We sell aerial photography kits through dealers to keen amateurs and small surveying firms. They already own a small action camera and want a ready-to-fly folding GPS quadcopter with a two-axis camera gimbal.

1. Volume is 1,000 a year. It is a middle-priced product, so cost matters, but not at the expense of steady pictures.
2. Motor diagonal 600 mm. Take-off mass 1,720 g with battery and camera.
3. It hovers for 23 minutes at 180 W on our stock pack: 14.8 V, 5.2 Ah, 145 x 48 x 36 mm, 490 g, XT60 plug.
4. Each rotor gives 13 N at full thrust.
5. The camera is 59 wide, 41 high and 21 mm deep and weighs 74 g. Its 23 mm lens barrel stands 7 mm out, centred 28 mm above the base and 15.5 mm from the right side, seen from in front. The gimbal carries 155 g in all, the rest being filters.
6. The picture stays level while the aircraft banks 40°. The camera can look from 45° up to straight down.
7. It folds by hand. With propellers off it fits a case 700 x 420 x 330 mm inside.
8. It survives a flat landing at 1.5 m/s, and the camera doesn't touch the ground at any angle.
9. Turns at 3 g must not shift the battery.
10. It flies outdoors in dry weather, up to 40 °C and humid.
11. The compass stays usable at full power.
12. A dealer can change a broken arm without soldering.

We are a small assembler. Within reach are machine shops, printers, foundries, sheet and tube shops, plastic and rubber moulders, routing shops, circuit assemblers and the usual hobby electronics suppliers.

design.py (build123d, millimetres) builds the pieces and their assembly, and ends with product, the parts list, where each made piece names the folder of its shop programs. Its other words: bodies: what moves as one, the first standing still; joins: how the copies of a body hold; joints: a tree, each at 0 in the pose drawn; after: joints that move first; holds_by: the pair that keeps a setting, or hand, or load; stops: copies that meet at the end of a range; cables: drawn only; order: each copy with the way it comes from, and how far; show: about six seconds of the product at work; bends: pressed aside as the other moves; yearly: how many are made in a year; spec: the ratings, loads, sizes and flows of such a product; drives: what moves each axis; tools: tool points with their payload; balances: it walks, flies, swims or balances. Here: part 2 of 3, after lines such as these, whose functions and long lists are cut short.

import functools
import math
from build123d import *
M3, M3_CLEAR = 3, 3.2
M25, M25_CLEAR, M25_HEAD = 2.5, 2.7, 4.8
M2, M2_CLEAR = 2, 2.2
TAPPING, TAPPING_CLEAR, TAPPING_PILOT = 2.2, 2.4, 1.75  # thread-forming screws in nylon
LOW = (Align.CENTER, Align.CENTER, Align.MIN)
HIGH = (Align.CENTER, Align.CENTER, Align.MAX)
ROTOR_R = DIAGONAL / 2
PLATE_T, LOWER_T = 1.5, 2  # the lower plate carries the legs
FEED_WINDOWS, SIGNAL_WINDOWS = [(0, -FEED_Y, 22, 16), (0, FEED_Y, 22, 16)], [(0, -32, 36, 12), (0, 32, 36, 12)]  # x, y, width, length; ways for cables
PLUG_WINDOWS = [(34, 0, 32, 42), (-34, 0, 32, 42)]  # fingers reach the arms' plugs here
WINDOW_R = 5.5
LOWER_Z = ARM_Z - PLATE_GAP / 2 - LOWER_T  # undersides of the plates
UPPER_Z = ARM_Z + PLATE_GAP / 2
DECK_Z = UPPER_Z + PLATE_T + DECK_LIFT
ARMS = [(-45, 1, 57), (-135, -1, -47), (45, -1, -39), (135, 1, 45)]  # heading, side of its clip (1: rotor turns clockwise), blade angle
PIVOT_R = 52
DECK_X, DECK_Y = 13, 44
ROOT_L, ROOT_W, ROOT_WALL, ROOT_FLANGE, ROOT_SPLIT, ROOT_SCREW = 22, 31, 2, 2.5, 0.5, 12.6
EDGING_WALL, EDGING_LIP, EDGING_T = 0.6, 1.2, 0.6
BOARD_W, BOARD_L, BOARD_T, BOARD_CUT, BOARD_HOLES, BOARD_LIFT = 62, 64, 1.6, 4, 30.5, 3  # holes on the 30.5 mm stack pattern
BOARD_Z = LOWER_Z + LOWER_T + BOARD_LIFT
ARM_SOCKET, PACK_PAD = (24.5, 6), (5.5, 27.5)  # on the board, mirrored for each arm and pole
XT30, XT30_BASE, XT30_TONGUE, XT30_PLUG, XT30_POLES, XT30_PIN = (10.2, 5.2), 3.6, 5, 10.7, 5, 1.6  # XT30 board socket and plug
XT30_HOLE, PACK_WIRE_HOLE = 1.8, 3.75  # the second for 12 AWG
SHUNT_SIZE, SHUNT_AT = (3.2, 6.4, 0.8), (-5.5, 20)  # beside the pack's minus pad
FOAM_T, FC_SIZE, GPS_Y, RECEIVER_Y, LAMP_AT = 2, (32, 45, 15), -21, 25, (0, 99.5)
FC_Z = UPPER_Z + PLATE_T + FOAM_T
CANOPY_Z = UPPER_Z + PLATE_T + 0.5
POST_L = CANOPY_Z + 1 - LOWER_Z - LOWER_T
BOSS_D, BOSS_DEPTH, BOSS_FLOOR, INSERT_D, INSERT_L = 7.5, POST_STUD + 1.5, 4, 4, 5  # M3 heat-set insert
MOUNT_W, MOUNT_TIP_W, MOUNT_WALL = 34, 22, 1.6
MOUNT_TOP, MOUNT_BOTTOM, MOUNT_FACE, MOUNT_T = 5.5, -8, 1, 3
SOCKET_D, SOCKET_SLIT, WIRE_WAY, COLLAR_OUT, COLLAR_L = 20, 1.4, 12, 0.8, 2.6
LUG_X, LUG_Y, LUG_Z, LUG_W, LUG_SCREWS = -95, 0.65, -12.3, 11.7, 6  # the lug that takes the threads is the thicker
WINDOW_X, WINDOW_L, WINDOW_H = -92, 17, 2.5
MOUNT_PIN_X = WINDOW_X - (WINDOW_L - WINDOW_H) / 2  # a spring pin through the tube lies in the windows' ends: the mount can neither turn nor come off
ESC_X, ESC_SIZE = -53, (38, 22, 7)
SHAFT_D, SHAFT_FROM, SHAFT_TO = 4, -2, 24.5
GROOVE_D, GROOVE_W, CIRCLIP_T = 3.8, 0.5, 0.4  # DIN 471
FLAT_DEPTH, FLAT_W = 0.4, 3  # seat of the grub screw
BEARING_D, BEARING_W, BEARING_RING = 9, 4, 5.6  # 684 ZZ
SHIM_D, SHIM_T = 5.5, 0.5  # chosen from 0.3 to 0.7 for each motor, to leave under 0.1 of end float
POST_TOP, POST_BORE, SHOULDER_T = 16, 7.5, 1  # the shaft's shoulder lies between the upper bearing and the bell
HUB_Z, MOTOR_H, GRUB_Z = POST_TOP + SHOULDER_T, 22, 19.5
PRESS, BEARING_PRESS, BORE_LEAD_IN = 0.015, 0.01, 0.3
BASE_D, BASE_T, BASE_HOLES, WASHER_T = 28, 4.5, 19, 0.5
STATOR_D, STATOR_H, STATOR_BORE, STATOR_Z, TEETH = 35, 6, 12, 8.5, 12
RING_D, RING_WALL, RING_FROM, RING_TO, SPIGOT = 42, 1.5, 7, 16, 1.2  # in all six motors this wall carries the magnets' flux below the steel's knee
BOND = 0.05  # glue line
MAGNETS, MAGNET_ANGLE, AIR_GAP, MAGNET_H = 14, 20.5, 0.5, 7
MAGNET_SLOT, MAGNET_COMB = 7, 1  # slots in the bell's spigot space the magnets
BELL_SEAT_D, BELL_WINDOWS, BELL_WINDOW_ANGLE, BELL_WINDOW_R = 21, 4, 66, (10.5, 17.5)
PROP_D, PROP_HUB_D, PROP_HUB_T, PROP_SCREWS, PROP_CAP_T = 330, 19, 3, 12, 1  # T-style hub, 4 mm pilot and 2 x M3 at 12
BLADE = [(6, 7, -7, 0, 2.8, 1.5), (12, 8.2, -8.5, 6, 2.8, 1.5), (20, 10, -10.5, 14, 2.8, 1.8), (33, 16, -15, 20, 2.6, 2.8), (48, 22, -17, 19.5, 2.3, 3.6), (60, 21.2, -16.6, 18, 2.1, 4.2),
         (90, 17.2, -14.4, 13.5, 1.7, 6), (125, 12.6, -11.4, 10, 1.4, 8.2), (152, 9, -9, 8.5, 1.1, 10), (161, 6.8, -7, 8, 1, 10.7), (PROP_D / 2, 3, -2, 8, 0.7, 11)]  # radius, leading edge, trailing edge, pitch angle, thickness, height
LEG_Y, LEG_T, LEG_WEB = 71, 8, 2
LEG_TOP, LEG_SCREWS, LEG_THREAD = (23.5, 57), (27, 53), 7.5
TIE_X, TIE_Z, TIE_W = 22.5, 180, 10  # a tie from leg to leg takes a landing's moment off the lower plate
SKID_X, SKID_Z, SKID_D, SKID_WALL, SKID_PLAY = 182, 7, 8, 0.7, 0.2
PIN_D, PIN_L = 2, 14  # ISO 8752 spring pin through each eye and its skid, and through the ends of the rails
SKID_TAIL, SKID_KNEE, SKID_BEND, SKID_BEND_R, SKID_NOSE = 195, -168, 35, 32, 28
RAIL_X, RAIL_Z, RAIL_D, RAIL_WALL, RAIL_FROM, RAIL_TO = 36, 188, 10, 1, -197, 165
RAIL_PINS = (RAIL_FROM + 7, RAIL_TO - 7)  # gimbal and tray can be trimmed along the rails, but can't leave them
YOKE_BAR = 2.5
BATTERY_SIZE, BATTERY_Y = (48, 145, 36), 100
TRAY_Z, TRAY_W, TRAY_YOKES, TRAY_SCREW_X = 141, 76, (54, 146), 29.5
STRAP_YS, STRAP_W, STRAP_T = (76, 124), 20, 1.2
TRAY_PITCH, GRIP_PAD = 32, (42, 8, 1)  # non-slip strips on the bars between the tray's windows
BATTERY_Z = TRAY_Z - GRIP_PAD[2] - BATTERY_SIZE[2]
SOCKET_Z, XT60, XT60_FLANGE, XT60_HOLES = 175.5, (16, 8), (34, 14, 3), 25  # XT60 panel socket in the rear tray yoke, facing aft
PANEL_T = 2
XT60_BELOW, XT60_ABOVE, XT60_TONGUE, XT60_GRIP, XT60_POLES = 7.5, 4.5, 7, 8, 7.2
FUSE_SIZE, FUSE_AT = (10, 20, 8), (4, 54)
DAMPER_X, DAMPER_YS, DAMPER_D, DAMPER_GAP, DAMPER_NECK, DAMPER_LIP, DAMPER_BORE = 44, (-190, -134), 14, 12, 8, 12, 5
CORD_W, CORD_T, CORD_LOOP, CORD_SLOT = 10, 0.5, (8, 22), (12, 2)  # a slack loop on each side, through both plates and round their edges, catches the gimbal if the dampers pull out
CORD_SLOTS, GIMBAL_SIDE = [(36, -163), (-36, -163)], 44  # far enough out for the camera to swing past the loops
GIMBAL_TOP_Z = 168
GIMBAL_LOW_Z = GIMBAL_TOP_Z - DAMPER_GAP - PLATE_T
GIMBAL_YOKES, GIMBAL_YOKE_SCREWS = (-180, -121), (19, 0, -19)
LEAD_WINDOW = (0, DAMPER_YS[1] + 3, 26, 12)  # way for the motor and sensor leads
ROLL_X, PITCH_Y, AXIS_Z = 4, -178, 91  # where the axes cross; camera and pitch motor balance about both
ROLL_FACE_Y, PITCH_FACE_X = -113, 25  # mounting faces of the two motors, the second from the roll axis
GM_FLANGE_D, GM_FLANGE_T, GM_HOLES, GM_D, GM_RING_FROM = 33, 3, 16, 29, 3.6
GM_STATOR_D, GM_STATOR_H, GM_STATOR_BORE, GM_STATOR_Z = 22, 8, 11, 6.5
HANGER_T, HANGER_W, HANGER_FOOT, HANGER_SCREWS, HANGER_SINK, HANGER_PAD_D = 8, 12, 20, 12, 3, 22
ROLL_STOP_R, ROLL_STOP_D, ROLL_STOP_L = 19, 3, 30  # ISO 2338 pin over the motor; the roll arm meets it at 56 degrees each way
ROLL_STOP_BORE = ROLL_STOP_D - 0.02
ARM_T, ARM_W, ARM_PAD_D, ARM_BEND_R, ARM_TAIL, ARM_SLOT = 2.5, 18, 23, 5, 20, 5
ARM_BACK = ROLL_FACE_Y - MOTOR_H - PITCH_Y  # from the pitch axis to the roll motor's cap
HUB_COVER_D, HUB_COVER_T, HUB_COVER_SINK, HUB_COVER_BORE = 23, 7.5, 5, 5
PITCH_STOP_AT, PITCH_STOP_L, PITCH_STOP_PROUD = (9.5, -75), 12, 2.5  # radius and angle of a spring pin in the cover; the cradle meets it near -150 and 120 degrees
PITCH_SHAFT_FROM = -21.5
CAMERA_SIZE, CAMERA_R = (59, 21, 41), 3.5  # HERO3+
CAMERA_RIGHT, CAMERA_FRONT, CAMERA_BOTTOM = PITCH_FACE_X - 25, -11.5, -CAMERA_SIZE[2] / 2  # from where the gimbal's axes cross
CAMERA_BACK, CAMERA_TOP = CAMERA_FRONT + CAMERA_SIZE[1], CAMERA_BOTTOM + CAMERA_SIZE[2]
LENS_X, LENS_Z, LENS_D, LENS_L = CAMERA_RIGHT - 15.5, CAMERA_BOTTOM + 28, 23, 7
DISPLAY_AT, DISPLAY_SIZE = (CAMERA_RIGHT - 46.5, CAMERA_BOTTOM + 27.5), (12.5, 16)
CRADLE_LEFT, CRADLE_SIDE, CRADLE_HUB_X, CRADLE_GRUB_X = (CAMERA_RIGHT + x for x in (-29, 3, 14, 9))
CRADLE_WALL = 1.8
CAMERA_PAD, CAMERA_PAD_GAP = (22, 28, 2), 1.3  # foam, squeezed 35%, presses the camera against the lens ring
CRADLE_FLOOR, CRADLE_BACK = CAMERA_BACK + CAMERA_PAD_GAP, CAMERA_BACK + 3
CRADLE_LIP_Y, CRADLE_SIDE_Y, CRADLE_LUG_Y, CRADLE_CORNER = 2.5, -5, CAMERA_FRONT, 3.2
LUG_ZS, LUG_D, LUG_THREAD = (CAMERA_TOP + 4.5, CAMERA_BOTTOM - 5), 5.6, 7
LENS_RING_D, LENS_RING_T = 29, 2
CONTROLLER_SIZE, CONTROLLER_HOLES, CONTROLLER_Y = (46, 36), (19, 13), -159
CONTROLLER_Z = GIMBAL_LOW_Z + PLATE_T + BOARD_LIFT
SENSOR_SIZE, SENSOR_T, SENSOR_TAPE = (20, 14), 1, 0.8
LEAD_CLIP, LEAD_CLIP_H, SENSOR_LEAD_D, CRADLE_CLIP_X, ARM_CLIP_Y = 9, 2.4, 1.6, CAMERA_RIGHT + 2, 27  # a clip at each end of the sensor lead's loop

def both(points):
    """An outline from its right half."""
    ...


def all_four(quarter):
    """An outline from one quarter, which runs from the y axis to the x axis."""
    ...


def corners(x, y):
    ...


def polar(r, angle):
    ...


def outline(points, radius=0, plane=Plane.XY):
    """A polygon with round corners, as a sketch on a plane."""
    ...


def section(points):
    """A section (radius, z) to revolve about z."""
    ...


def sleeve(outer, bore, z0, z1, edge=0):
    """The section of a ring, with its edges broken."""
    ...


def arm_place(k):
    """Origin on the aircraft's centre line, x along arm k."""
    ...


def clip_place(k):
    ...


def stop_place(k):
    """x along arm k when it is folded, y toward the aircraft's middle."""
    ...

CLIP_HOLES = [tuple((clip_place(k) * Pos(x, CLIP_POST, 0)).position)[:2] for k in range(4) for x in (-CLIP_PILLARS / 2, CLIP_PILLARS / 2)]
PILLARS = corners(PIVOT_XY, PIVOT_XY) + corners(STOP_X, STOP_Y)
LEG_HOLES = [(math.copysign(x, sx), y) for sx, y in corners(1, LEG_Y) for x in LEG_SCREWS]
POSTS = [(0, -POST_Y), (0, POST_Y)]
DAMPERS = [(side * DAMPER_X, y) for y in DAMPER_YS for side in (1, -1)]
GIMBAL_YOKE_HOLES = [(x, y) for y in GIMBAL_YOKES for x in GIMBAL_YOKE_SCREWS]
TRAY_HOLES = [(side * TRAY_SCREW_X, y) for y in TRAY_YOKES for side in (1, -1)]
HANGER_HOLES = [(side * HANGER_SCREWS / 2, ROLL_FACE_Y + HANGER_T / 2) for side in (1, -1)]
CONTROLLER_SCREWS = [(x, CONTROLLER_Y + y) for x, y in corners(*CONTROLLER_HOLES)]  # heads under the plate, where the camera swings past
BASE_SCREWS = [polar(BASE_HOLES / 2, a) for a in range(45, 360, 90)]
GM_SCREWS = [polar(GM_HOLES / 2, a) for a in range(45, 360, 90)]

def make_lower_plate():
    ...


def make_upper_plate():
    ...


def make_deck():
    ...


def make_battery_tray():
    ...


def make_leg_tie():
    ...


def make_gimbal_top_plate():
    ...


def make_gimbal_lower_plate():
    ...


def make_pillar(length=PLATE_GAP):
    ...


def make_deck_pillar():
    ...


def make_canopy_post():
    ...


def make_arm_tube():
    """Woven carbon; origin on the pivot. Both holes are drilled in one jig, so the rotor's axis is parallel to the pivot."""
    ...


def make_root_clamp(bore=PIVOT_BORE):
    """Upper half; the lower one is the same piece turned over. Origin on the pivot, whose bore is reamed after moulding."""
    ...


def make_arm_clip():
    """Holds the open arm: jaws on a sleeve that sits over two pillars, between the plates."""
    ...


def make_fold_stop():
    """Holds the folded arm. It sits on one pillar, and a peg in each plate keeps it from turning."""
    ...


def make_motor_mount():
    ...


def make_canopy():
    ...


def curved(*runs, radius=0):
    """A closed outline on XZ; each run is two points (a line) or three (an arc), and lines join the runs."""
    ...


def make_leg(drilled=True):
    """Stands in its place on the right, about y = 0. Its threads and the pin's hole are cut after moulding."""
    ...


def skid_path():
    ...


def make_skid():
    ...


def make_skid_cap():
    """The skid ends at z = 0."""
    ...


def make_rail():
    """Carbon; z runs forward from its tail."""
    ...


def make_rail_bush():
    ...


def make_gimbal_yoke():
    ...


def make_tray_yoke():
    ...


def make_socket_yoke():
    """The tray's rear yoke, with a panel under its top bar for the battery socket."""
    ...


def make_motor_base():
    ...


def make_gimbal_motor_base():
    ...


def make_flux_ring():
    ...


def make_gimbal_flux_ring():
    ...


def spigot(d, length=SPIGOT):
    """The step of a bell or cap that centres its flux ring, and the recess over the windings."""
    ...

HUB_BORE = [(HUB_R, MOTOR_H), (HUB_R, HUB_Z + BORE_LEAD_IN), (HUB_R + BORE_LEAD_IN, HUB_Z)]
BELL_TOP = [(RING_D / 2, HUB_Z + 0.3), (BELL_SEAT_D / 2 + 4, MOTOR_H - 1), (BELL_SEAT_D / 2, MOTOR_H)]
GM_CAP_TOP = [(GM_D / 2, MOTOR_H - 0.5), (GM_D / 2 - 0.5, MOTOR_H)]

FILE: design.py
def bell_windows():
    inner, outer = BELL_WINDOW_R
    with BuildSketch() as window:
        Circle(outer)
        Circle(inner, mode=Mode.SUBTRACT)
        add(outline([(0, 0), polar(RING_D, -BELL_WINDOW_ANGLE / 2), polar(RING_D, BELL_WINDOW_ANGLE / 2)]), mode=Mode.INTERSECT)
        fillet(window.vertices().filter_by(lambda v: abs(v.Y) > 1), 2.7)
    return [Rot(0, 0, 360 / BELL_WINDOWS * k) * window.sketch for k in range(BELL_WINDOWS)]


def make_bell():
    """With ring, magnets and shaft it is balanced to G6.3, by putty between the magnets."""
    recess, step = spigot(RING_D, SPIGOT + MAGNET_COMB)
    with BuildPart() as bell:
        revolve(section([*HUB_BORE, *recess, *step, *BELL_TOP]), Axis.Z)
        with Locations((0, 0, RING_TO - SPIGOT)), PolarLocations(RING_D / 2 - 2, MAGNETS):
            Box(4, MAGNET_SLOT, MAGNET_COMB, align=HIGH, mode=Mode.SUBTRACT)
        for window in bell_windows():
            extrude(window, amount=MOTOR_H, dir=(0, 0, 1), mode=Mode.SUBTRACT)
        with Locations((PROP_SCREWS / 2, 0, HUB_Z), (-PROP_SCREWS / 2, 0, HUB_Z)):
            Cylinder(M3 / 2, MOTOR_H, align=LOW, mode=Mode.SUBTRACT)
        for d, start in ((M25, 0), (M25_CLEAR, BELL_WINDOW_R[0] + 2)):  # the grub screw, and its way through the rim
            with Locations(Location((0, -start, GRUB_Z), (90, 0, 0))):
                Cylinder(d / 2, RING_D, align=LOW, mode=Mode.SUBTRACT)
    return bell.part


def make_gimbal_motor_cap():
    recess, step = spigot(GM_D)
    with BuildPart() as cap:
        revolve(section([*HUB_BORE, *recess, *step, *GM_CAP_TOP]), Axis.Z)
        with Locations(*[(x, y, HUB_Z) for x, y in GM_SCREWS]):
            Cylinder(M25 / 2, MOTOR_H, align=LOW, mode=Mode.SUBTRACT)
        with Locations(Location((0, 0, GRUB_Z), (90, 0, 0))):
            Cylinder(M25 / 2, GM_D, align=LOW, mode=Mode.SUBTRACT)
    return cap.part


GROOVE_Z = -SHIM_T - GROOVE_W
MOTOR_FLATS, PITCH_FLATS = [GRUB_Z], [GRUB_Z, CRADLE_GRUB_X - PITCH_FACE_X]


def shouldered_shaft(z0, z1, flats):
    """The bell is pressed on down to the shoulder, so the circlip's groove lies a fixed way from the upper bearing."""
    with BuildPart() as shaft:
        with Locations((0, 0, z0)):
            Cylinder(SHAFT_D / 2, z1 - z0, align=LOW)
        chamfer(shaft.edges().filter_by(GeomType.CIRCLE), BORE_LEAD_IN)
        with Locations((0, 0, POST_TOP)):
            Cylinder(SHIM_D / 2, SHOULDER_T, align=LOW)
        revolve(sleeve(2 * SHAFT_D, GROOVE_D, GROOVE_Z, GROOVE_Z + GROOVE_W), Axis.Z, mode=Mode.SUBTRACT)
        with Locations(*[(0, FLAT_DEPTH - SHAFT_D, z) for z in flats]):
            Box(SHAFT_D, SHAFT_D, FLAT_W, mode=Mode.SUBTRACT)
    return shaft.part


def make_motor_shaft():
    return shouldered_shaft(SHAFT_FROM, SHAFT_TO, MOTOR_FLATS)


def make_pitch_shaft():
    return shouldered_shaft(PITCH_SHAFT_FROM, MOTOR_H, PITCH_FLATS)


def make_propeller_cap():
    with BuildPart() as cap:
        with BuildSketch():
            SlotCenterToCenter(PROP_SCREWS, 8)
            with Locations((PROP_SCREWS / 2, 0), (-PROP_SCREWS / 2, 0)):
                Circle(M3_CLEAR / 2, mode=Mode.SUBTRACT)
        extrude(amount=PROP_CAP_T)
    return cap.part


# ---------------------------------------------------------------- gimbal


def damper_hollow():
    half = DAMPER_GAP / 2 - 1.6
    with BuildPart() as hollow:
        revolve(curved(((0, -half), (DAMPER_BORE / 2, -half)), ((DAMPER_BORE / 2, -half), (DAMPER_D / 2 - 2.4, 0), (DAMPER_BORE / 2, half)), ((DAMPER_BORE / 2, half), (0, half))), Axis.Z)
    return hollow.part


def make_damper():
    """A hollow ball with a neck and a lip at each end; origin at its middle."""
    gap, neck, lip = DAMPER_GAP / 2, DAMPER_NECK / 2, DAMPER_GAP / 2 + PLATE_T
    shoulder = DAMPER_LIP / 2 - 0.6
    with BuildPart() as damper:
        revolve(curved(((0, -gap), (shoulder, -gap)), ((shoulder, -gap), (DAMPER_D / 2, 0), (shoulder, gap)), ((shoulder, gap), (0, gap))), Axis.Z)
        for side in (1, -1):
            revolve(section([(r, side * z) for r, z in ((0, gap), (neck, gap), (neck, lip), (DAMPER_LIP / 2, lip), (DAMPER_LIP / 2, lip + 0.6), (DAMPER_LIP / 2 - 1, lip + 1.5), (0, lip + 1.5))]), Axis.Z)
        add(damper_hollow(), mode=Mode.SUBTRACT)
        Cylinder(DAMPER_BORE / 2, 2 * DAMPER_GAP, mode=Mode.SUBTRACT)
    return damper.part


HANGER_H = GIMBAL_LOW_Z - AXIS_Z


def hanger_relief():
    """The hanger's back is let in for the screw heads, and channelled for lightness."""
    with BuildSketch(Plane.XY.offset(-HANGER_T)) as relief:
        Circle(HANGER_PAD_D / 2 + 1.5)
        with Locations((0, HANGER_H / 2 - 8)):
            SlotOverall(HANGER_H - 12, HANGER_W - 4, rotation=90)
    return relief.sketch


def make_hanger():
    """Origin on the roll axis in the motor's face; y is up in the aircraft, and z points forward."""
    with BuildPart() as hanger:
        with BuildSketch() as shape:
            Circle(HANGER_PAD_D / 2)
            add(outline([(HANGER_W / 2, 0), (HANGER_W / 2, HANGER_H), (HANGER_W / 2 - HANGER_FOOT, HANGER_H), (HANGER_W / 2 - HANGER_FOOT, HANGER_H - 11), (-HANGER_W / 2, HANGER_H - 24), (-HANGER_W / 2, 0)]))
            fillet(shape.vertices().filter_by(lambda v: 1 < v.Y < HANGER_H - 1), 4)
            Circle(BEARING_D / 2 + 0.25, mode=Mode.SUBTRACT)
            with Locations(*GM_SCREWS):
                Circle(M25_CLEAR / 2, mode=Mode.SUBTRACT)
            with Locations((0, ROLL_STOP_R)):
                Circle(ROLL_STOP_BORE / 2, mode=Mode.SUBTRACT)
        extrude(amount=-HANGER_T)
        extrude(hanger_relief(), amount=HANGER_SINK, mode=Mode.SUBTRACT)
        with Locations(*[Location((x - ROLL_X, HANGER_H, -HANGER_T / 2), (90, 0, 0)) for x, _ in HANGER_HOLES]):
            Cylinder(M3 / 2, LEG_THREAD, align=LOW, mode=Mode.SUBTRACT)
            Cylinder((M3 - 0.5) / 2, LEG_THREAD + 1.5, align=LOW, mode=Mode.SUBTRACT)
    return hanger.part


def roll_pad():
    """The roll arm's end on the roll motor, with its balance slots and the tail that meets the stop."""
    with BuildSketch() as pad:
        with Locations((-ARM_TAIL, 0)):
            Rectangle(ARM_TAIL + ARM_PAD_D / 2, ARM_W, align=(Align.MIN, Align.CENTER))
        fillet(pad.vertices().group_by(Axis.X)[0], 1.5)
        SlotCenterToCenter(ARM_SLOT, SHAFT_D + 0.2, mode=Mode.SUBTRACT)
        with Locations(*GM_SCREWS):
            SlotCenterToCenter(ARM_SLOT, M25_CLEAR, mode=Mode.SUBTRACT)
    return pad.sketch


def pitch_pad():
    with BuildSketch() as pad:
        Circle(ARM_PAD_D / 2)
        Circle(BEARING_D / 2, mode=Mode.SUBTRACT)
        with Locations(*GM_SCREWS):
            Circle(M25_CLEAR / 2, mode=Mode.SUBTRACT)
        r, angle = PITCH_STOP_AT  # the stop pin's tail lies in this notch, which clocks the hub cover
        SlotCenterPoint(polar(r + 2, angle - 90), polar(r, angle - 90), PIN_D + 0.6, mode=Mode.SUBTRACT)
    return pad.sketch


def make_roll_arm():
    """Origin where the gimbal's axes cross."""
    start, end, inner = ARM_PAD_D / 2, math.sqrt(ARM_PAD_D**2 - ARM_W**2) / 2, (PITCH_FACE_X - ARM_T, ARM_BACK - ARM_T)
    with BuildPart() as arm:
        with BuildSketch() as strip:
            add(outline([(start, ARM_BACK), (PITCH_FACE_X, ARM_BACK), (PITCH_FACE_X, end), (inner[0], end), inner, (start, inner[1])]))
            for corner, radius in (((PITCH_FACE_X, ARM_BACK), ARM_BEND_R + ARM_T), (inner, ARM_BEND_R)):
                fillet(strip.vertices().sort_by_distance(corner)[0], radius)
        extrude(amount=ARM_W / 2, both=True)
        extrude(Plane.XZ.offset(-ARM_BACK) * roll_pad(), amount=ARM_T, dir=(0, -1, 0))
        extrude(Plane.YZ.offset(PITCH_FACE_X) * pitch_pad(), amount=ARM_T, dir=(-1, 0, 0))
    return arm.part


COVER_PIN = polar(PITCH_STOP_AT[0], -PITCH_STOP_AT[1])


def make_hub_cover():
    """Covers the pitch motor's screws and circlip; z = 0 lies on the roll arm."""
    with BuildPart() as cover:
        revolve(sleeve(HUB_COVER_D, HUB_COVER_BORE, 0, HUB_COVER_T, 0.3), Axis.Z)
        with Locations(*GM_SCREWS):
            Cylinder(M25_CLEAR / 2, HUB_COVER_T, align=LOW, mode=Mode.SUBTRACT)
            with Locations((0, 0, HUB_COVER_T)):
                Cylinder(M25_HEAD / 2, HUB_COVER_SINK, align=HIGH, mode=Mode.SUBTRACT)
        with Locations(COVER_PIN):
            Cylinder(PIN_D / 2, HUB_COVER_T, align=LOW, mode=Mode.SUBTRACT)
    return cover.part


def make_cradle():
    """Holds the camera by its back, right side and two lips; origin where the gimbal's axes cross."""
    top, bottom, right = CAMERA_TOP + 0.1, CAMERA_BOTTOM - 0.1, CAMERA_RIGHT
    back = Plane.XZ.offset(-CRADLE_BACK)
    with BuildPart() as cradle:
        with BuildSketch(back):
            add(outline([(CRADLE_LEFT, bottom - CRADLE_WALL), (CRADLE_SIDE, bottom - CRADLE_WALL), (CRADLE_SIDE, -13), (CRADLE_HUB_X, -4.5), (CRADLE_HUB_X, 4.5), (CRADLE_SIDE, 13), (CRADLE_SIDE, top + CRADLE_WALL), (CRADLE_LEFT, top + CRADLE_WALL)]))
            for z in LUG_ZS:
                SlotCenterPoint((LENS_X, z - math.copysign(1, z)), (LENS_X, z), LUG_D)
            offset(amount=CRADLE_CORNER)  # rounds the inside corners
            offset(amount=-CRADLE_CORNER - 2)
            offset(amount=2)
        extrude(amount=CRADLE_BACK - CRADLE_LUG_Y)
        with BuildSketch(Plane.XZ.offset(-CRADLE_FLOOR)):  # the camera's pocket
            with Locations((right, (top + bottom) / 2)):
                RectangleRounded(CAMERA_SIZE[0], top - bottom, CAMERA_R, align=(Align.MAX, Align.CENTER))
        extrude(amount=CRADLE_FLOOR - CRADLE_LUG_Y, mode=Mode.SUBTRACT)
        for y, keep in ((CRADLE_LIP_Y, right - CAMERA_R), (CRADLE_SIDE_Y, 2 * CRADLE_HUB_X)):  # lips and side stand back from the lugs
            with BuildSketch(Plane.XZ.offset(-y)):
                with Locations((keep, 0)):
                    Rectangle(2 * CAMERA_SIZE[0], 2 * CAMERA_SIZE[2], align=(Align.MAX, Align.CENTER))
                for z in LUG_ZS:
                    SlotCenterPoint((LENS_X, z - math.copysign(1, z)), (LENS_X, z), LUG_D, mode=Mode.SUBTRACT)
            extrude(amount=CAMERA_SIZE[1], mode=Mode.SUBTRACT)
        with Locations(*[Location((LENS_X, CRADLE_LUG_Y, z), (-90, 0, 0)) for z in LUG_ZS]):
            Cylinder(M2 / 2, LUG_THREAD, align=LOW, mode=Mode.SUBTRACT)
            Cylinder((M2 - 0.4) / 2, LUG_THREAD + 1.5, align=LOW, mode=Mode.SUBTRACT)
        with Locations(Location((CAMERA_RIGHT - 1, 0, 0), (0, 90, 0))):
            Cylinder(SHAFT_D / 2 + 0.01, CRADLE_HUB_X - CAMERA_RIGHT + 1, align=LOW, mode=Mode.SUBTRACT)
        with Locations(Location((CRADLE_GRUB_X, 0, 0), (90, 0, 0))):
            Cylinder(M25 / 2, CRADLE_BACK, align=LOW, mode=Mode.SUBTRACT)
    return cradle.part


def make_lens_ring():
    """Origin on the lens; y is up in the aircraft."""
    up, down = (z - LENS_Z for z in LUG_ZS)
    with BuildPart() as ring:
        with BuildSketch() as shape:
            Circle(LENS_RING_D / 2)
            add(outline(both([(LUG_D / 2 + 0.6, down), (LUG_D / 2 + 0.6, down + 5), (6.5, down + 8), (8, -16), (13, -6), (7, 11), (LUG_D / 2 + 0.2, up + 1.5)])))
            with Locations((0, up), (0, down)):
                Circle(LUG_D / 2 + 0.6)
                Circle(M2_CLEAR / 2, mode=Mode.SUBTRACT)
            Circle(LENS_D / 2 + 0.25, mode=Mode.SUBTRACT)
            with Locations((0, down + 10.5)):
                SlotOverall(11, 3.4, rotation=90, mode=Mode.SUBTRACT)
        extrude(amount=LENS_RING_T)
    return ring.part


# ---------------------------------------------------------------- circuit boards


def board_outline():
    waist = BOARD_HOLES / 2 + BOARD_CUT
    quarter = [(waist - 6, BOARD_L / 2), (waist, waist + 2), (waist + 4, waist - 6), (BOARD_W / 2, waist - 9)]  # clear of the folding root clamps
    return all_four(quarter)


def make_distribution_board():
    with BuildPart() as board:
        with BuildSketch():
            add(outline(board_outline()))
            with Locations(*corners(BOARD_HOLES / 2, BOARD_HOLES / 2)):
                Circle(M3_CLEAR / 2, mode=Mode.SUBTRACT)
            with Locations(*corners(*ARM_SOCKET)), GridLocations(XT30_POLES, 0, 2, 1):
                Circle(XT30_HOLE / 2, mode=Mode.SUBTRACT)
            with Locations(*corners(*PACK_PAD)[2:]):
                Circle(PACK_WIRE_HOLE / 2, mode=Mode.SUBTRACT)
        extrude(amount=BOARD_T)
    return board.part


def clipped(size, cut=1.5):
    x, y = size[0] / 2, size[1] / 2
    return both([(x - cut, -y), (x, cut - y), (x, y - cut), (x - cut, y)])


def make_gimbal_controller():
    with BuildPart() as board:
        with BuildSketch():
            add(outline(clipped(CONTROLLER_SIZE)))
            with Locations(*corners(*CONTROLLER_HOLES)):
                Circle(M3_CLEAR / 2, mode=Mode.SUBTRACT)
        extrude(amount=BOARD_T)
    return board.part


def make_gimbal_sensor():
    with BuildPart() as board:
        extrude(outline(clipped(SENSOR_SIZE)), amount=SENSOR_T)
    return board.part


# ---------------------------------------------------------------- bought parts


@functools.cache
def make_propeller(hand):
    """13 x 5.5 in; hand 1 turns anticlockwise seen from above."""
    sections = []
    for r, lead, trail, pitch, thick, z in BLADE:
        slope = math.tan(math.radians(pitch))
        at = lambda f, rise: (r, hand * (lead + (trail - lead) * f), z + (lead + (trail - lead) * f) * slope + rise * thick)
        camber = 0.25 * min(pitch / 15, 1)
        upper = [at(0, 0.12), at(0.1, 0.38 + camber / 2), at(0.35, 0.5 + camber), at(0.7, 0.36 + camber), at(1, 0.1)]
        lower = [at(1, -0.1), at(0.7, camber - 0.36), at(0.35, camber - 0.5), at(0.1, camber / 2 - 0.38), at(0, -0.12)]
        sections.append(Wire([Edge.make_spline(upper), Edge.make_line(upper[-1], lower[0]), Edge.make_spline(lower), Edge.make_line(lower[-1], upper[0])]))
    blade = Solid.make_loft(sections[:5]).fuse(Solid.make_loft(sections[4:9]), Solid.make_loft(sections[8:]))
    with BuildPart() as propeller:
        Cylinder(PROP_HUB_D / 2, PROP_HUB_T, align=LOW)
        with PolarLocations(0, 2):
            add(blade)
        with Locations((0, 0, PROP_HUB_T)):  # flat seats for the cap and the bell
            Cylinder(BELL_SEAT_D / 2, PROP_HUB_T, align=LOW, mode=Mode.SUBTRACT)
        Cylinder(BELL_SEAT_D / 2 + 2, PROP_HUB_T, align=HIGH, mode=Mode.SUBTRACT)
        for x, d in ((0, SHAFT_D + 0.1), (PROP_SCREWS / 2, M3_CLEAR), (-PROP_SCREWS / 2, M3_CLEAR)):
            with Locations((x, 0)):
                Cylinder(d / 2, 3 * PROP_HUB_T, mode=Mode.SUBTRACT)
    return propeller.part


def make_stator(d, height, bore, z):
    with BuildPart() as core:
        with BuildSketch(Plane.XY.offset(z)):
            Circle(d / 2)
            Circle(d / 2 - 1, mode=Mode.SUBTRACT)
            with PolarLocations(d / 2, TEETH, 180 / TEETH):
                Rectangle(4, d / 18, mode=Mode.SUBTRACT)
            with PolarLocations((d + bore) / 4, TEETH):
                Rectangle((d - bore) / 2 - 1, d / 14)
            Circle(bore / 2 + d / 16)
            Circle(bore / 2, mode=Mode.SUBTRACT)
        extrude(amount=height)
    return core.part


def make_winding(d, height, bore, z):
    """Twelve coils, and the ring of links under them."""
    inner, outer, over = bore / 2 + d / 16 + d / 22, d / 2 - 1.4, 1.3
    with BuildPart() as winding:
        for k in range(TEETH):
            plane = Plane((0, 0, z + height / 2), x_dir=(*polar(1, 360 / TEETH * k + 90), 0), z_dir=(*polar(1, 360 / TEETH * k), 0))
            for r in (inner, outer):
                with BuildSketch(plane.offset(r)):
                    RectangleRounded(2 * r * math.tan(math.pi / TEETH) - 0.4, height + 2 * over, over)
            loft()
            with BuildSketch(plane):
                Rectangle(d / 14, height)
            extrude(amount=d / 2, mode=Mode.SUBTRACT)
        revolve(sleeve(2 * outer - 1, 2 * outer - 4, z - over - 0.4, z - over + 0.5), Axis.Z)
    return winding.part


def make_magnet():
    with BuildPart() as magnet:
        revolve(Rot(0, 0, -MAGNET_ANGLE / 2) * sleeve(RING_D - 2 * RING_WALL - BOND, STATOR_D + 2 * AIR_GAP, RING_TO - SPIGOT - MAGNET_H, RING_TO - SPIGOT), Axis.Z, MAGNET_ANGLE)
    return magnet.part


def make_ring(outer, bore, z0, z1, edge=0):
    """Bearing rings, shims, spacers and the gimbal's ring magnets."""
    with BuildPart() as ring:
        revolve(sleeve(outer, bore, z0, z1, edge), Axis.Z)
    return ring.part


def make_circlip():
    """DIN 471 4 x 0.4, in its groove."""
    with BuildPart() as ring:
        with BuildSketch():
            with Locations((0, 0.2)):
                Circle(GROOVE_D / 2 + 0.7)
            with Locations((-1.25, -1.1), (1.25, -1.1)):
                Rectangle(1.7, 4, align=(Align.CENTER, Align.MAX))
            Circle(GROOVE_D / 2 + 2.2, mode=Mode.INTERSECT)
            Circle(GROOVE_D / 2, mode=Mode.SUBTRACT)
            Rectangle(0.8, 6, align=(Align.CENTER, Align.MAX), mode=Mode.SUBTRACT)
            with Locations((-1.25, -2.8), (1.25, -2.8)):
                Circle(0.5, mode=Mode.SUBTRACT)
        extrude(amount=CIRCLIP_T)
    return ring.part


def make_screw(kind, d, length):
    """ISO 4762 cap, ISO 7380 button, ISO 4026 grub, or a pan-head tapping screw."""
    key = {M2: 1.5, M25: 2, M3: 2.5}.get(d, 1.5)
    tip = [(0, -length), (0.38 * d, -length), (d / 2, 0.12 * d - length), (d / 2, 0)]
    head = {"cap": [(r := {M2: 1.9, M25: 2.25, M3: 2.75}.get(d, d), 0), (r, 0.9 * d), (r - 0.1 * d, d), (0, d)], "button": [(0.95 * d, 0), (0.95 * d, 0.25), (0.75 * d, 0.36 * d), (0.42 * d, 0.55 * d), (0, 0.55 * d)],
            "tapping": [(2.1, 0), (2.1, 1), (1.4, 1.8), (0, 1.8)], "grub": [(0, 0)]}[kind]
    if kind == "tapping":
        tip[1:3] = [(0.2, -length), (d / 2, 1.8 - length)]
    with BuildPart() as screw:
        revolve(section(tip + head), Axis.Z)
        with BuildSketch(Plane.XY.offset(head[-1][1])):
            if kind == "tapping":
                Rectangle(2.2, 0.5)
                Rectangle(0.5, 2.2)
            else:
                RegularPolygon({"cap": key, "button": key - 0.5, "grub": d / 2}[kind] / 2, 6, major_radius=False)
        extrude(amount=-0.4 * d, mode=Mode.SUBTRACT)
    return screw.part


def make_lock_nut():
    with BuildPart() as nut:
        with BuildSketch():
            RegularPolygon(5.5 / 2, 6, major_radius=False)
        extrude(amount=2.4)
        Cylinder(2.6, 4, align=LOW)
        Cylinder(M3 / 2, 4, align=LOW, mode=Mode.SUBTRACT)
    return nut.part


def make_case(size, radius, ports=()):
    """A cased or sleeved unit, standing on z = 0; ports: (x, y, z, size) of its sockets."""
    with BuildPart() as case:
        Box(*size, align=LOW)
        fillet(case.edges(), radius)
        for *at, room in ports:
            with Locations(tuple(at)):
                Box(*room, mode=Mode.SUBTRACT)
    return case.part


def make_gps():
    with BuildPart() as puck:
        Cylinder(23, 10, align=LOW)
        fillet(puck.edges().sort_by(Axis.Z)[-1], 4)
    return puck.part


def make_band(width, height, band, thick, head=None):
    """A strap or cable tie drawn tight about y, round width x height from z = 0 up."""
    with BuildPart() as loop:
        with BuildSketch(Plane.XZ):
            with Locations((0, height / 2)):
                RectangleRounded(width + 2 * thick, height + 2 * thick, thick)
                Rectangle(width, height, mode=Mode.SUBTRACT)
        extrude(amount=band / 2, both=True)
        if head:
            with Locations((0, 0, -thick / 2)):
                Box(*head, align=HIGH)
    return loop.part


def make_xt60(plug):
    """The socket's flange stands on z = 0; the battery's plug enters it from -z."""
    mouth = Plane.XY.offset(-XT60_BELOW)
    with BuildPart() as shell:
        with BuildSketch(mouth):
            Rectangle(*XT60)
        extrude(amount=-XT60_GRIP if plug else XT60_BELOW + XT60_ABOVE)
        if not plug:
            with BuildSketch():
                SlotOverall(*XT60_FLANGE[:2])
                with GridLocations(XT60_HOLES, 0, 2, 1):
                    Circle(M3_CLEAR / 2, mode=Mode.SUBTRACT)
            extrude(amount=XT60_FLANGE[2])
        with BuildSketch(mouth):  # the keyed tongue
            add(outline([(-7, -3), (5, -3), (7, -1), (7, 1), (5, 3), (-7, 3)]))
            if plug:
                offset(amount=PRESS, kind=Kind.INTERSECTION)
        extrude(amount=XT60_TONGUE, mode=Mode.ADD if plug else Mode.SUBTRACT)
    return shell.part


def make_xt30(plug):
    """The socket stands on z = 0 with its pins in the board; the arm's plug goes over its keyed tongue."""
    with BuildPart() as shell:
        with Locations((0, 0, XT30_BASE if plug else 0)):
            Box(*XT30, XT30_PLUG if plug else XT30_BASE, align=LOW)
        with BuildSketch(Plane.XY.offset(XT30_BASE)):
            add(outline([(-4.4, -1.9), (3.4, -1.9), (4.4, -0.9), (4.4, 0.9), (3.4, 1.9), (-4.4, 1.9)]))
            if not plug:
                offset(amount=PRESS, kind=Kind.INTERSECTION)
        extrude(amount=XT30_TONGUE, mode=Mode.SUBTRACT if plug else Mode.ADD)
        if not plug:
            with GridLocations(XT30_POLES, 0, 2, 1):
                Cylinder(XT30_PIN / 2, BOARD_T + 1.2, align=HIGH)
    return shell.part


def make_lead_clip():
    """Sticks on z = 0 and grips a lead that runs along x."""
    with BuildPart() as clip:
        Box(LEAD_CLIP, LEAD_CLIP, 1, align=LOW)
        Box(LEAD_CLIP / 2, SENSOR_LEAD_D + 2, LEAD_CLIP_H + SENSOR_LEAD_D / 2 + 0.9, align=LOW)
        with Locations((0, 0, LEAD_CLIP_H)):
            Cylinder(SENSOR_LEAD_D / 2, LEAD_CLIP, rotation=(0, 90, 0), mode=Mode.SUBTRACT)
            Box(LEAD_CLIP, SENSOR_LEAD_D / 2, SENSOR_LEAD_D * 2, align=LOW, mode=Mode.SUBTRACT)
    return clip.part


def make_edging(width, length, plate=PLATE_T):
    """Rubber channel round the edge of a window in a plate whose underside is z = 0."""
    with BuildPart() as edging:
        for z, grow, height in ((-EDGING_T, EDGING_LIP, EDGING_T), (0, 0, plate), (plate, EDGING_LIP, EDGING_T)):
            with BuildSketch(Plane.XY.offset(z)):
                RectangleRounded(width + 2 * grow, length + 2 * grow, WINDOW_R + grow)
                RectangleRounded(width - 2 * EDGING_WALL, length - 2 * EDGING_WALL, WINDOW_R - EDGING_WALL, mode=Mode.SUBTRACT)
            extrude(amount=height)
    return edging.part


def make_spring_pin(d, length):
    """ISO 8752, as fitted."""
    with BuildPart() as pin:
        revolve(sleeve(d, 0.6 * d, -length / 2, length / 2, 0.15), Axis.Z)
        Box(0.12 * d, d, length, align=(Align.CENTER, Align.MAX, Align.CENTER), mode=Mode.SUBTRACT)
    return pin.part


def make_dowel(d, length):
    with BuildPart() as dowel:
        Cylinder(d / 2, length, align=LOW)
        chamfer(dowel.edges().filter_by(GeomType.CIRCLE), BORE_LEAD_IN)
    return dowel.part


def make_camera():
    """Origin where the gimbal's axes cross."""
    width, depth, height = CAMERA_SIZE
    left, front = CAMERA_RIGHT - width, Plane.XZ.offset(-CAMERA_FRONT)
    with BuildPart() as camera:
        with BuildSketch(front.offset(-2)):
            with Locations((left + width / 2, CAMERA_BOTTOM + height / 2)):
                RectangleRounded(width, height, CAMERA_R)
        extrude(amount=2 - depth)
        with Locations((left + 13, CAMERA_FRONT + depth / 2, CAMERA_TOP)):  # shutter button, with its ring
            Cylinder(5.5, 0.8, align=LOW)
            add(make_ring(7.5, 6, 0.5, 0.8), mode=Mode.SUBTRACT)
        with BuildSketch(front.offset(-2)):  # display
            with Locations(DISPLAY_AT):
                RectangleRounded(*DISPLAY_SIZE, 1)
        extrude(amount=1.8)
        with BuildSketch(front.offset(-2)):  # lens barrel
            with Locations((LENS_X, LENS_Z)):
                Circle(LENS_D / 2)
        extrude(amount=LENS_L + 2)
        for r, sink in ((9.5, 0.8), (7.5, 1.6)):
            with Locations(Location((LENS_X, CAMERA_FRONT - LENS_L, LENS_Z), (-90, 0, 0))):
                Cylinder(r, sink, align=LOW, mode=Mode.SUBTRACT)
        with Locations(Location((LENS_X, CAMERA_FRONT - LENS_L + 10.2, LENS_Z), (0, 0, 90))):
            Sphere(10)
    return camera.part


def make_camera_face():
    width, _, height = CAMERA_SIZE
    left, front = CAMERA_RIGHT - width, Plane.XZ.offset(-CAMERA_FRONT)
    with BuildPart() as face:
        with BuildSketch(front):
            with Locations((left + width / 2, CAMERA_BOTTOM + height / 2)):
                RectangleRounded(width, height, CAMERA_R)
            with Locations(DISPLAY_AT):
                RectangleRounded(*DISPLAY_SIZE, 1, mode=Mode.SUBTRACT)
            with Locations((LENS_X, LENS_Z)):
                Circle(LENS_D / 2, mode=Mode.SUBTRACT)
        extrude(amount=-2)
        with BuildSketch(front):  # mode button and two lamps
            with Locations((DISPLAY_AT[0], CAMERA_BOTTOM + 10)):
                Circle(5.5)
            with Locations((left + 23, CAMERA_BOTTOM + 13), (left + 23, CAMERA_BOTTOM + 6)):
                Circle(2.6)
        extrude(amount=0.6)
    return face.part


# ---------------------------------------------------------------- where things stand

FLIP = Rot(180, 0, 0)
ALONG_Y = Rot(90, 0, 0)
PIVOTS = [arm_place(k) * Pos(PIVOT_R, 0, 0) for k in range(4)]
MOUNTS = [arm_place(k) * Pos(ROTOR_R, 0, 0) for k in range(4)]
MOTORS = [mount * Pos(0, 0, MOUNT_FACE) for mount in MOUNTS]
ROTORS = [motor * Rot(0, 0, blade - heading) for motor, (heading, _, blade) in zip(MOTORS, ARMS)]
CROSSING = Pos(ROLL_X, PITCH_Y, AXIS_Z)
ROLL = Pos(ROLL_X, ROLL_FACE_Y, AXIS_Z) * ALONG_Y
PITCH = Location(Plane((ROLL_X + PITCH_FACE_X, PITCH_Y, AXIS_Z), x_dir=(0, 0, -1), z_dir=(1, 0, 0)))
COVER = PITCH * Pos(0, 0, -ARM_T) * FLIP
SENSOR = CROSSING * Pos(LENS_X, CRADLE_BACK + SENSOR_TAPE, 0) * Rot(-90, 0, 0)
CRADLE_CLIP = CROSSING * Pos(CRADLE_CLIP_X, CRADLE_BACK, 0) * Rot(-90, 0, 0)
ARM_CLIP = CROSSING * Location(Plane((PITCH_FACE_X - ARM_T, ARM_CLIP_Y, 0), x_dir=(0, 1, 0), z_dir=(-1, 0, 0)))
GIMBAL_MOTORS = [ROLL, PITCH]
GIMBAL_BASES = [ROLL * Rot(0, 0, -90), PITCH * Rot(0, 0, 90)]
ALL_MOTORS, ALL_ROTORS = MOTORS + GIMBAL_MOTORS, ROTORS + GIMBAL_MOTORS
LEGS = [Pos(0, y, 0) * Rot(0, 0, 0 if x > 0 else 180) for x, y in corners(1, LEG_Y)]
EYES = [(side * RAIL_X, y, RAIL_Z) for y in (-LEG_Y, LEG_Y, *GIMBAL_YOKES, *TRAY_YOKES) for side in (1, -1)]
SKIDS = [Pos(side * SKID_X, 0, SKID_Z) for side in (1, -1)]
SKID_ENDS = [Location(Plane(skid_path() @ 1, x_dir=(1, 0, 0), z_dir=skid_path() % 1)), Pos(0, SKID_TAIL, 0) * Rot(-90, 0, 0)]
TIES = [Pos(0, side * (LEG_Y + LEG_T / 2), TIE_Z) * Rot(-side * 90, 0, 0) for side in (-1, 1)]
BATTERY_SOCKET = Pos(0, TRAY_YOKES[1] - PANEL_T / 2, SOCKET_Z) * ALONG_Y * Rot(0, 0, 180)  # XT60: plus is the pole on the flat side, here at +x, and minus the one on the chamfered side
ARM_SOCKETS = [Pos(x, y, BOARD_Z + BOARD_T) * Rot(0, 0, 180 if y > 0 else 0) for x, y in corners(*ARM_SOCKET)]  # plus is each one's -x pole; so turned, their fields cancel at the compass
ESC_Z = MOUNT_TOP - MOUNT_WALL - ESC_SIZE[2]

if __name__ == "__main__":
    pillar, post, tube, root, clip, mount, leg = make_pillar(), make_canopy_post(), make_arm_tube(), make_root_clamp(), make_arm_clip(), make_motor_mount(), make_leg()
    skid, skid_cap, rail, bush, gimbal_yoke, damper = make_skid(), make_skid_cap(), make_rail(), make_rail_bush(), make_gimbal_yoke(), make_damper()
    base, bell, flux_ring, shaft, magnet, prop_cap, circlip = make_motor_base(), make_bell(), make_flux_ring(), make_motor_shaft(), make_magnet(), make_propeller_cap(), make_circlip()
    stator, winding = (make(STATOR_D, STATOR_H, STATOR_BORE, STATOR_Z) for make in (make_stator, make_winding))
    gm_stator, gm_winding = (make(GM_STATOR_D, GM_STATOR_H, GM_STATOR_BORE, GM_STATOR_Z) for make in (make_stator, make_winding))
    gm_base, gm_ring, gm_cap = make_gimbal_motor_base(), make_gimbal_flux_ring(), make_gimbal_motor_cap()
    gm_magnet = make_ring(GM_D - 2 * RING_WALL - BOND, GM_STATOR_D + 2 * AIR_GAP, GM_STATOR_Z - 0.5, RING_TO - SPIGOT)
    outer_ring, inner_ring = make_ring(BEARING_D, BEARING_RING + 0.03, 0, BEARING_W, 0.15), make_ring(BEARING_RING, SHAFT_D, 0, BEARING_W, 0.1)
    shim, spacer, nut = make_ring(SHIM_D, SHAFT_D + 0.05, 0, SHIM_T), make_ring(6, M3_CLEAR, 0, BOARD_LIFT), make_lock_nut()
    (button, bolt, long_button), prop_screw = (make_screw("button", M3, length) for length in (8, 10, 12)), make_screw("cap", M3, 8)
    fold_stop, deck_pillar, leg_tie, washer = make_fold_stop(), make_deck_pillar(), make_leg_tie(), make_ring(7, M3_CLEAR, 0, WASHER_T)
    spring_pin, mount_pin, insert = make_spring_pin(PIN_D, PIN_L), make_spring_pin(WINDOW_H, SOCKET_D), make_ring(INSERT_D, M3, -INSERT_L, 0)
    signal_edging, plug_edging, feed_edging = make_edging(*SIGNAL_WINDOWS[0][2:]), make_edging(*PLUG_WINDOWS[0][2:]), make_edging(*FEED_WINDOWS[0][2:], LOWER_T)
    gm_screw, arm_screw, ring_screw, grub = make_screw("cap", M25, 8), make_screw("cap", M25, 6), make_screw("cap", M2, 8), make_screw("grub", M25, 4)
    tapping, long_tapping = (make_screw("tapping", TAPPING, length) for length in (9.5, 13))
    esc, esc_tie = make_case(ESC_SIZE, 1.5), make_band(ESC_SIZE[1], MOUNT_TOP - ESC_Z, 2.5, 0.6, (4.7, 4.5, 3))
    arm_socket, arm_plug, lead_clip, grip_pad = make_xt30(False), make_xt30(True), make_lead_clip(), make_case(GRIP_PAD, 0.1)
    strap = make_band(BATTERY_SIZE[0], TRAY_Z + PLATE_T - BATTERY_Z, STRAP_W, STRAP_T)
    cord = make_band(*CORD_LOOP, CORD_W, CORD_T)
    lower_top, upper_top, deck_top = LOWER_Z + LOWER_T, UPPER_Z + PLATE_T, DECK_Z + PLATE_T
    assembly = Compound(children=[
        Pos(0, 0, LOWER_Z) * make_lower_plate(),  # Lower plate-1
        Pos(0, 0, UPPER_Z) * make_upper_plate(),  # Upper plate-1
        Pos(0, 0, DECK_Z) * make_deck(),  # Deck-1
        Pos(0, 0, CANOPY_Z) * make_canopy(),  # Canopy-1
        *[Pos(x, y, lower_top + POST_L) * FLIP * insert for x, y in POSTS],  # Canopy insert
        *[Pos(x, y, lower_top) * post for x, y in POSTS],  # Canopy post
        *[Pos(x, y, LOWER_Z) * FLIP * button for x, y in POSTS],  # Post screw, thread lock
        *[Pos(x, y, lower_top) * pillar for x, y in PILLARS + CLIP_HOLES],  # Pillar
        *[Pos(x, y, upper_top) * deck_pillar for x, y in corners(DECK_X, DECK_Y)],  # Deck pillar
        *[Pos(x, y, LOWER_Z) * FLIP * button for x, y in PILLARS + CLIP_HOLES],  # Lower plate screw, thread lock
        *[Pos(x, y, upper_top) * button for x, y in PILLARS + CLIP_HOLES],  # Upper plate screw, thread lock
        *[Pos(x, y, UPPER_Z) * FLIP * button for x, y in corners(DECK_X, DECK_Y)],  # Deck screw, thread lock
        *[Pos(x, y, deck_top) * button for x, y in corners(DECK_X, DECK_Y)],  # Deck screw, thread lock
        *[clip_place(k) * clip for k in range(4)],  # Arm clip
        *[stop_place(k) * fold_stop for k in range(4)],  # Fold stop
        *[place * tube for place in PIVOTS],  # Arm tube
        *[place * turn * root for place in PIVOTS for turn in (Pos(), FLIP)],  # Root clamp
        *[place * turn * Pos(0, ROOT_SCREW, ROOT_SPLIT / 2 + ROOT_FLANGE) * tapping for place in PIVOTS for turn in (Pos(), FLIP)],  # Root screw
        *[place * mount for place in MOUNTS[:2]],  # Front motor mount
        *[place * mount for place in MOUNTS[2:]],  # Rear motor mount
        *[place * Pos(LUG_X + x, LUG_Y - LUG_W / 2, LUG_Z) * ALONG_Y * long_tapping for place in MOUNTS for x in (-LUG_SCREWS / 2, LUG_SCREWS / 2)],  # Mount screw
        *[place * Pos(MOUNT_PIN_X, 0, 0) * Rot(0, 90, 0) * ALONG_Y * mount_pin for place in MOUNTS],  # Mount pin
        *[place * Pos(ESC_X, 0, ESC_Z) * esc for place in MOUNTS],  # Speed controller
        *[place * Pos(ESC_X + 10, 0, ESC_Z) * Rot(0, 0, 90) * esc_tie for place in MOUNTS],  # Controller tie
        *[place * base for place in MOTORS],  # Motor base
        *[place * Pos(x, y, -MOUNT_T - WASHER_T) * washer for place in MOTORS for x, y in BASE_SCREWS],  # Motor washer
        *[place * Pos(x, y, -MOUNT_T - WASHER_T) * FLIP * button for place in MOTORS for x, y in BASE_SCREWS],  # Motor screw, thread lock
        *[place * stator for place in MOTORS],  # Motor stator
        *[place * winding for place in MOTORS],  # Motor winding
        *[place * flux_ring for place in ROTORS],  # Rotor flux ring
        *[place * Rot(0, 0, 360 / MAGNETS * k) * magnet for place in ROTORS for k in range(MAGNETS)],  # Rotor magnet
        *[place * bell for place in ROTORS],  # Rotor bell
        *[place * shaft for place in ALL_ROTORS[:5]],  # Motor shaft
        *[place * Pos(0, 0, z) * outer_ring for place in ALL_MOTORS for z in (0, POST_TOP - BEARING_W)],  # Bearing outer ring
        *[place * Pos(0, 0, z) * inner_ring for place in ALL_MOTORS for z in (0, POST_TOP - BEARING_W)],  # Bearing inner ring
        *[place * Pos(0, 0, -SHIM_T) * shim for place in ALL_MOTORS],  # Shim
        *[place * Pos(0, 0, -SHIM_T - CIRCLIP_T) * circlip for place in ALL_MOTORS],  # Circlip
        *[place * Pos(0, FLAT_DEPTH - SHAFT_D / 2 - 4, GRUB_Z) * ALONG_Y * grub for place in ALL_ROTORS[:5]],  # Grub screw, thread lock
        *[PITCH * Pos(0, FLAT_DEPTH - SHAFT_D / 2 - 4, z) * ALONG_Y * grub for z in PITCH_FLATS],  # Grub screw, thread lock
        *[ROTORS[k] * Pos(0, 0, MOTOR_H) * make_propeller(-1) for k in (0, 3)],  # Clockwise propeller
        *[ROTORS[k] * Pos(0, 0, MOTOR_H) * make_propeller(1) for k in (1, 2)],  # Anticlockwise propeller
        *[place * Pos(0, 0, MOTOR_H + PROP_HUB_T) * prop_cap for place in ROTORS],  # Propeller cap
        *[place * Pos(side * PROP_SCREWS / 2, 0, MOTOR_H + PROP_HUB_T + PROP_CAP_T) * prop_screw for place in ROTORS for side in (1, -1)],  # Propeller screw, thread lock
        *[place * leg for place in LEGS],  # Leg
        *[Pos(x, y, lower_top) * button for x, y in LEG_HOLES],  # Leg screw
        *[place * leg_tie for place in TIES],  # Leg tie
        *[place * Pos(side * TIE_X, 0, LOWER_T) * bolt for place in TIES for side in (1, -1)],  # Tie screw
        *[place * skid for place in SKIDS],  # Skid
        *[place * Pos(SKID_X, 0, SKID_Z) * Rot(0, 90, 0) * spring_pin for place in LEGS],  # Skid pin
        *[place * end * skid_cap for place in SKIDS for end in SKID_ENDS],  # Skid cap
        *[Pos(side * RAIL_X, RAIL_TO, RAIL_Z) * ALONG_Y * rail for side in (1, -1)],  # Rail
        *[Pos(*at) * ALONG_Y * bush for at in EYES],  # Rail bush
        *[Pos(side * RAIL_X, y, RAIL_Z) * Rot(0, 90, 0) * spring_pin for y in RAIL_PINS for side in (1, -1)],  # Rail pin
        Pos(0, TRAY_YOKES[0], 0) * make_tray_yoke(),  # Tray yoke-1
        Pos(0, TRAY_YOKES[1], 0) * make_socket_yoke(),  # Socket yoke-1
        Pos(0, 0, TRAY_Z) * make_battery_tray(),  # Battery tray-1
        *[Pos(x, y, TRAY_Z) * FLIP * bolt for x, y in TRAY_HOLES],  # Tray screw
        *[Pos(x, y, TRAY_Z + PLATE_T + YOKE_BAR) * nut for x, y in TRAY_HOLES],  # Tray nut
        *[Pos(0, BATTERY_Y + side * TRAY_PITCH / 2, TRAY_Z - GRIP_PAD[2]) * grip_pad for side in (1, -1)],  # Battery pad
        Pos(0, BATTERY_Y, BATTERY_Z) * make_case(BATTERY_SIZE, 3),  # Battery-1
        *[Pos(0, y, BATTERY_Z) * strap for y in STRAP_YS],  # Battery strap
        BATTERY_SOCKET * make_xt60(False),  # Battery socket-1
        BATTERY_SOCKET * make_xt60(True),  # Battery plug-1
        *[BATTERY_SOCKET * Pos(side * XT60_HOLES / 2, 0, -PANEL_T) * FLIP * bolt for side in (1, -1)],  # Socket screw
        *[BATTERY_SOCKET * Pos(side * XT60_HOLES / 2, 0, XT60_FLANGE[2]) * nut for side in (1, -1)],  # Socket nut
        Pos(*FUSE_AT, UPPER_Z - FUSE_SIZE[2]) * make_case(FUSE_SIZE, 1.5),  # Main fuse-1
        Pos(*FUSE_AT, upper_top) * Rot(0, 180, 0) * make_band(FUSE_SIZE[0], FUSE_SIZE[2] + PLATE_T, 2.5, 1, (4.7, 4.5, 3)),  # Fuse tie-1
        *[Pos(x, y, UPPER_Z) * signal_edging for x, y, *_ in SIGNAL_WINDOWS],  # Signal grommet
        *[Pos(x, y, UPPER_Z) * plug_edging for x, y, *_ in PLUG_WINDOWS],  # Plug grommet
        *[Pos(x, y, LOWER_Z) * feed_edging for x, y, *_ in FEED_WINDOWS],  # Feed grommet
        Pos(*LEAD_WINDOW[:2], GIMBAL_LOW_Z) * make_edging(*LEAD_WINDOW[2:]),  # Gimbal grommet-1
        Pos(0, 0, BOARD_Z) * make_distribution_board(),  # Distribution board-1
        Pos(*SHUNT_AT, BOARD_Z + BOARD_T) * make_case(SHUNT_SIZE, 0.1),  # Current shunt-1
        *[place * arm_socket for place in ARM_SOCKETS],  # Arm socket
        *[place * arm_plug for place in ARM_SOCKETS],  # Arm plug
        *[Pos(x, y, lower_top) * spacer for x, y in corners(BOARD_HOLES / 2, BOARD_HOLES / 2)],  # Board spacer
        *[Pos(x, y, BOARD_Z + BOARD_T) * long_button for x, y in corners(BOARD_HOLES / 2, BOARD_HOLES / 2)],  # Board screw
        *[Pos(x, y, LOWER_Z) * FLIP * nut for x, y in corners(BOARD_HOLES / 2, BOARD_HOLES / 2)],  # Board nut
        Pos(0, 0, upper_top) * make_case((FC_SIZE[0] - 4, FC_SIZE[1] - 4, FOAM_T), 0.3),  # Foam pad-1
        Pos(0, 0, FC_Z) * make_case(FC_SIZE, 2, [(0, side * FC_SIZE[1] / 2, 7.5, (24, 8, 8)) for side in (1, -1)]),  # Flight controller-1
        Pos(0, GPS_Y, deck_top) * make_gps(),  # GPS module-1
        Pos(0, RECEIVER_Y, deck_top) * make_case((34, 22, 11), 1.5, [(17, 0, 5.5, (8, 16, 7))]),  # Receiver-1
        Pos(*LAMP_AT, lower_top) * make_case((16, 12, 7), 1.5),  # Status lamp-1
        *[Pos(0, y, 0) * gimbal_yoke for y in GIMBAL_YOKES],  # Gimbal yoke
        Pos(0, 0, GIMBAL_TOP_Z) * make_gimbal_top_plate(),  # Gimbal top plate-1
        *[Pos(x, y, GIMBAL_TOP_Z + PLATE_T + YOKE_BAR) * bolt for x, y in GIMBAL_YOKE_HOLES],  # Yoke screw
        *[Pos(x, y, GIMBAL_TOP_Z) * FLIP * nut for x, y in GIMBAL_YOKE_HOLES],  # Yoke nut
        *[Pos(x, y, GIMBAL_TOP_Z - DAMPER_GAP / 2) * damper for x, y in DAMPERS],  # Damper
        *[Pos(x + math.copysign(CORD_LOOP[0] / 2 + CORD_T, x), y, GIMBAL_TOP_Z + PLATE_T - CORD_LOOP[1]) * cord for x, y in CORD_SLOTS],  # Safety cord
        Pos(0, 0, GIMBAL_LOW_Z) * make_gimbal_lower_plate(),  # Gimbal lower plate-1
        Pos(0, CONTROLLER_Y, CONTROLLER_Z) * make_gimbal_controller(),  # Gimbal controller-1
        *[Pos(x, y, GIMBAL_LOW_Z + PLATE_T) * spacer for x, y in CONTROLLER_SCREWS],  # Board spacer
        *[Pos(x, y, GIMBAL_LOW_Z) * FLIP * long_button for x, y in CONTROLLER_SCREWS],  # Board screw
        *[Pos(x, y, CONTROLLER_Z + BOARD_T) * nut for x, y in CONTROLLER_SCREWS],  # Board nut
        ROLL * make_hanger(),  # Hanger-1
        ROLL * Pos(0, ROLL_STOP_R, HANGER_SINK - HANGER_T) * make_dowel(ROLL_STOP_D, ROLL_STOP_L),  # Roll stop-1
        *[Pos(x, y, GIMBAL_LOW_Z + PLATE_T) * button for x, y in HANGER_HOLES],  # Hanger screw, thread lock
        *[place * gm_base for place in GIMBAL_BASES],  # Gimbal motor base
        *[ROLL * Pos(x, y, HANGER_SINK - HANGER_T) * FLIP * gm_screw for x, y in GM_SCREWS],  # Gimbal motor screw, thread lock
        *[PITCH * Pos(x, y, HUB_COVER_SINK - HUB_COVER_T - ARM_T) * FLIP * gm_screw for x, y in GM_SCREWS],  # Gimbal motor screw, thread lock
        *[place * gm_stator for place in GIMBAL_MOTORS],  # Gimbal stator
        *[place * gm_winding for place in GIMBAL_MOTORS],  # Gimbal winding
        ROLL * gm_ring,  # Roll flux ring-1
        PITCH * gm_ring,  # Pitch flux ring-1
        *[place * gm_magnet for place in GIMBAL_MOTORS],  # Gimbal rotor magnet
        *[place * gm_cap for place in GIMBAL_MOTORS],  # Gimbal motor cap
        CROSSING * make_roll_arm(),  # Roll arm-1
        *[ROLL * Pos(x, y, MOTOR_H + ARM_T) * arm_screw for x, y in GM_SCREWS],  # Roll arm screw, thread lock
        COVER * make_hub_cover(),  # Hub cover-1
        COVER * Pos(*COVER_PIN, HUB_COVER_T + PITCH_STOP_PROUD - PITCH_STOP_L / 2) * make_spring_pin(PIN_D, PITCH_STOP_L),  # Pitch stop-1
        PITCH * make_pitch_shaft(),  # Pitch shaft-1
        CROSSING * make_cradle(),  # Cradle-1
        SENSOR * Pos(0, 0, -SENSOR_TAPE) * make_case((SENSOR_SIZE[0] - 2, SENSOR_SIZE[1] - 2, SENSOR_TAPE), 0.1),  # Sensor pad-1
        SENSOR * make_gimbal_sensor(),  # Gimbal sensor-1
        *[place * lead_clip for place in (ARM_CLIP, CRADLE_CLIP)],  # Lead clip
        CROSSING * Pos(LENS_X, CRADLE_FLOOR, CAMERA_BOTTOM + CAMERA_SIZE[2] / 2) * ALONG_Y * make_case(CAMERA_PAD, 0.2),  # Camera pad-1
        CROSSING * make_camera(),  # Camera-1
        CROSSING * make_camera_face(),  # Camera face-1
        CROSSING * Pos(LENS_X, CAMERA_FRONT, LENS_Z) * ALONG_Y * make_lens_ring(),  # Lens ring-1
        *[CROSSING * Pos(LENS_X, CAMERA_FRONT - LENS_RING_T, z) * ALONG_Y * ring_screw for z in LUG_ZS],  # Ring screw
    ])

# ---------------------------------------------------------------- the product

ARM_NAMES = ["front right", "front left", "rear right", "rear left"]
ARM_BODIES, ROTOR_BODIES = [f"{name} arm" for name in ARM_NAMES], [f"{name} rotor" for name in ARM_NAMES]
UP, DOWN, FORE, AFT = [0, 0, 1], [0, 0, -1], [0, -1, 0], [0, 1, 0]


def copies(name, count, lot=0):
    """Names of count copies; lot counts such sets from 0."""
    return [f"{name}-{lot * count + n + 1}" for n in range(count)]


def at(place, x=0, y=0, z=0):
    return [round(v, 3) for v in (place * Pos(x, y, z)).position]


def way(place, x, y, z):
    return [round(v, 5) for v in (place * Pos(x, y, z)).position - place.position]


def put(names, direction=None, travel=30, **more):
    return {"put": [names] if isinstance(names, str) else names, **({"from": direction, "travel": travel} if direction else {}), **more}


def cable(d, colour, *stretches):
    """stretches: (body, place, points in that place); the cable runs smoothly through them."""
    points = [(body, Vector(at(place, *p))) for body, place, some in stretches for p in some]
    legs = [(b - a).normalized() for (_, a), (_, b) in zip(points, points[1:])]
    ways = [legs[0], *[(a + b).normalized() for a, b in zip(legs, legs[1:])], legs[-1]]
    return {"d": d, "finish": f"{colour} rubber", "through": [[body, list(p), [round(v, 3) for v in w]] for (body, p), w in zip(points, ways)]}


def bundle(d, colours, *stretches):
    """Single wires that lie side by side along one way."""
    wires, across = [{"d": d, "finish": f"{colour} rubber", "through": []} for colour in colours], Vector(1, 0, 0)
    for body, point, heading in cable(d, colours[0], *stretches)["through"]:
        across = (across - Vector(heading) * across.dot(Vector(heading))).normalized()
        for k, wire in enumerate(wires):
            wire["through"].append([body, at(Location(Plane(point, across, heading)), *polar(0.6 * d, 360 * k / len(wires))), heading])
    return wires
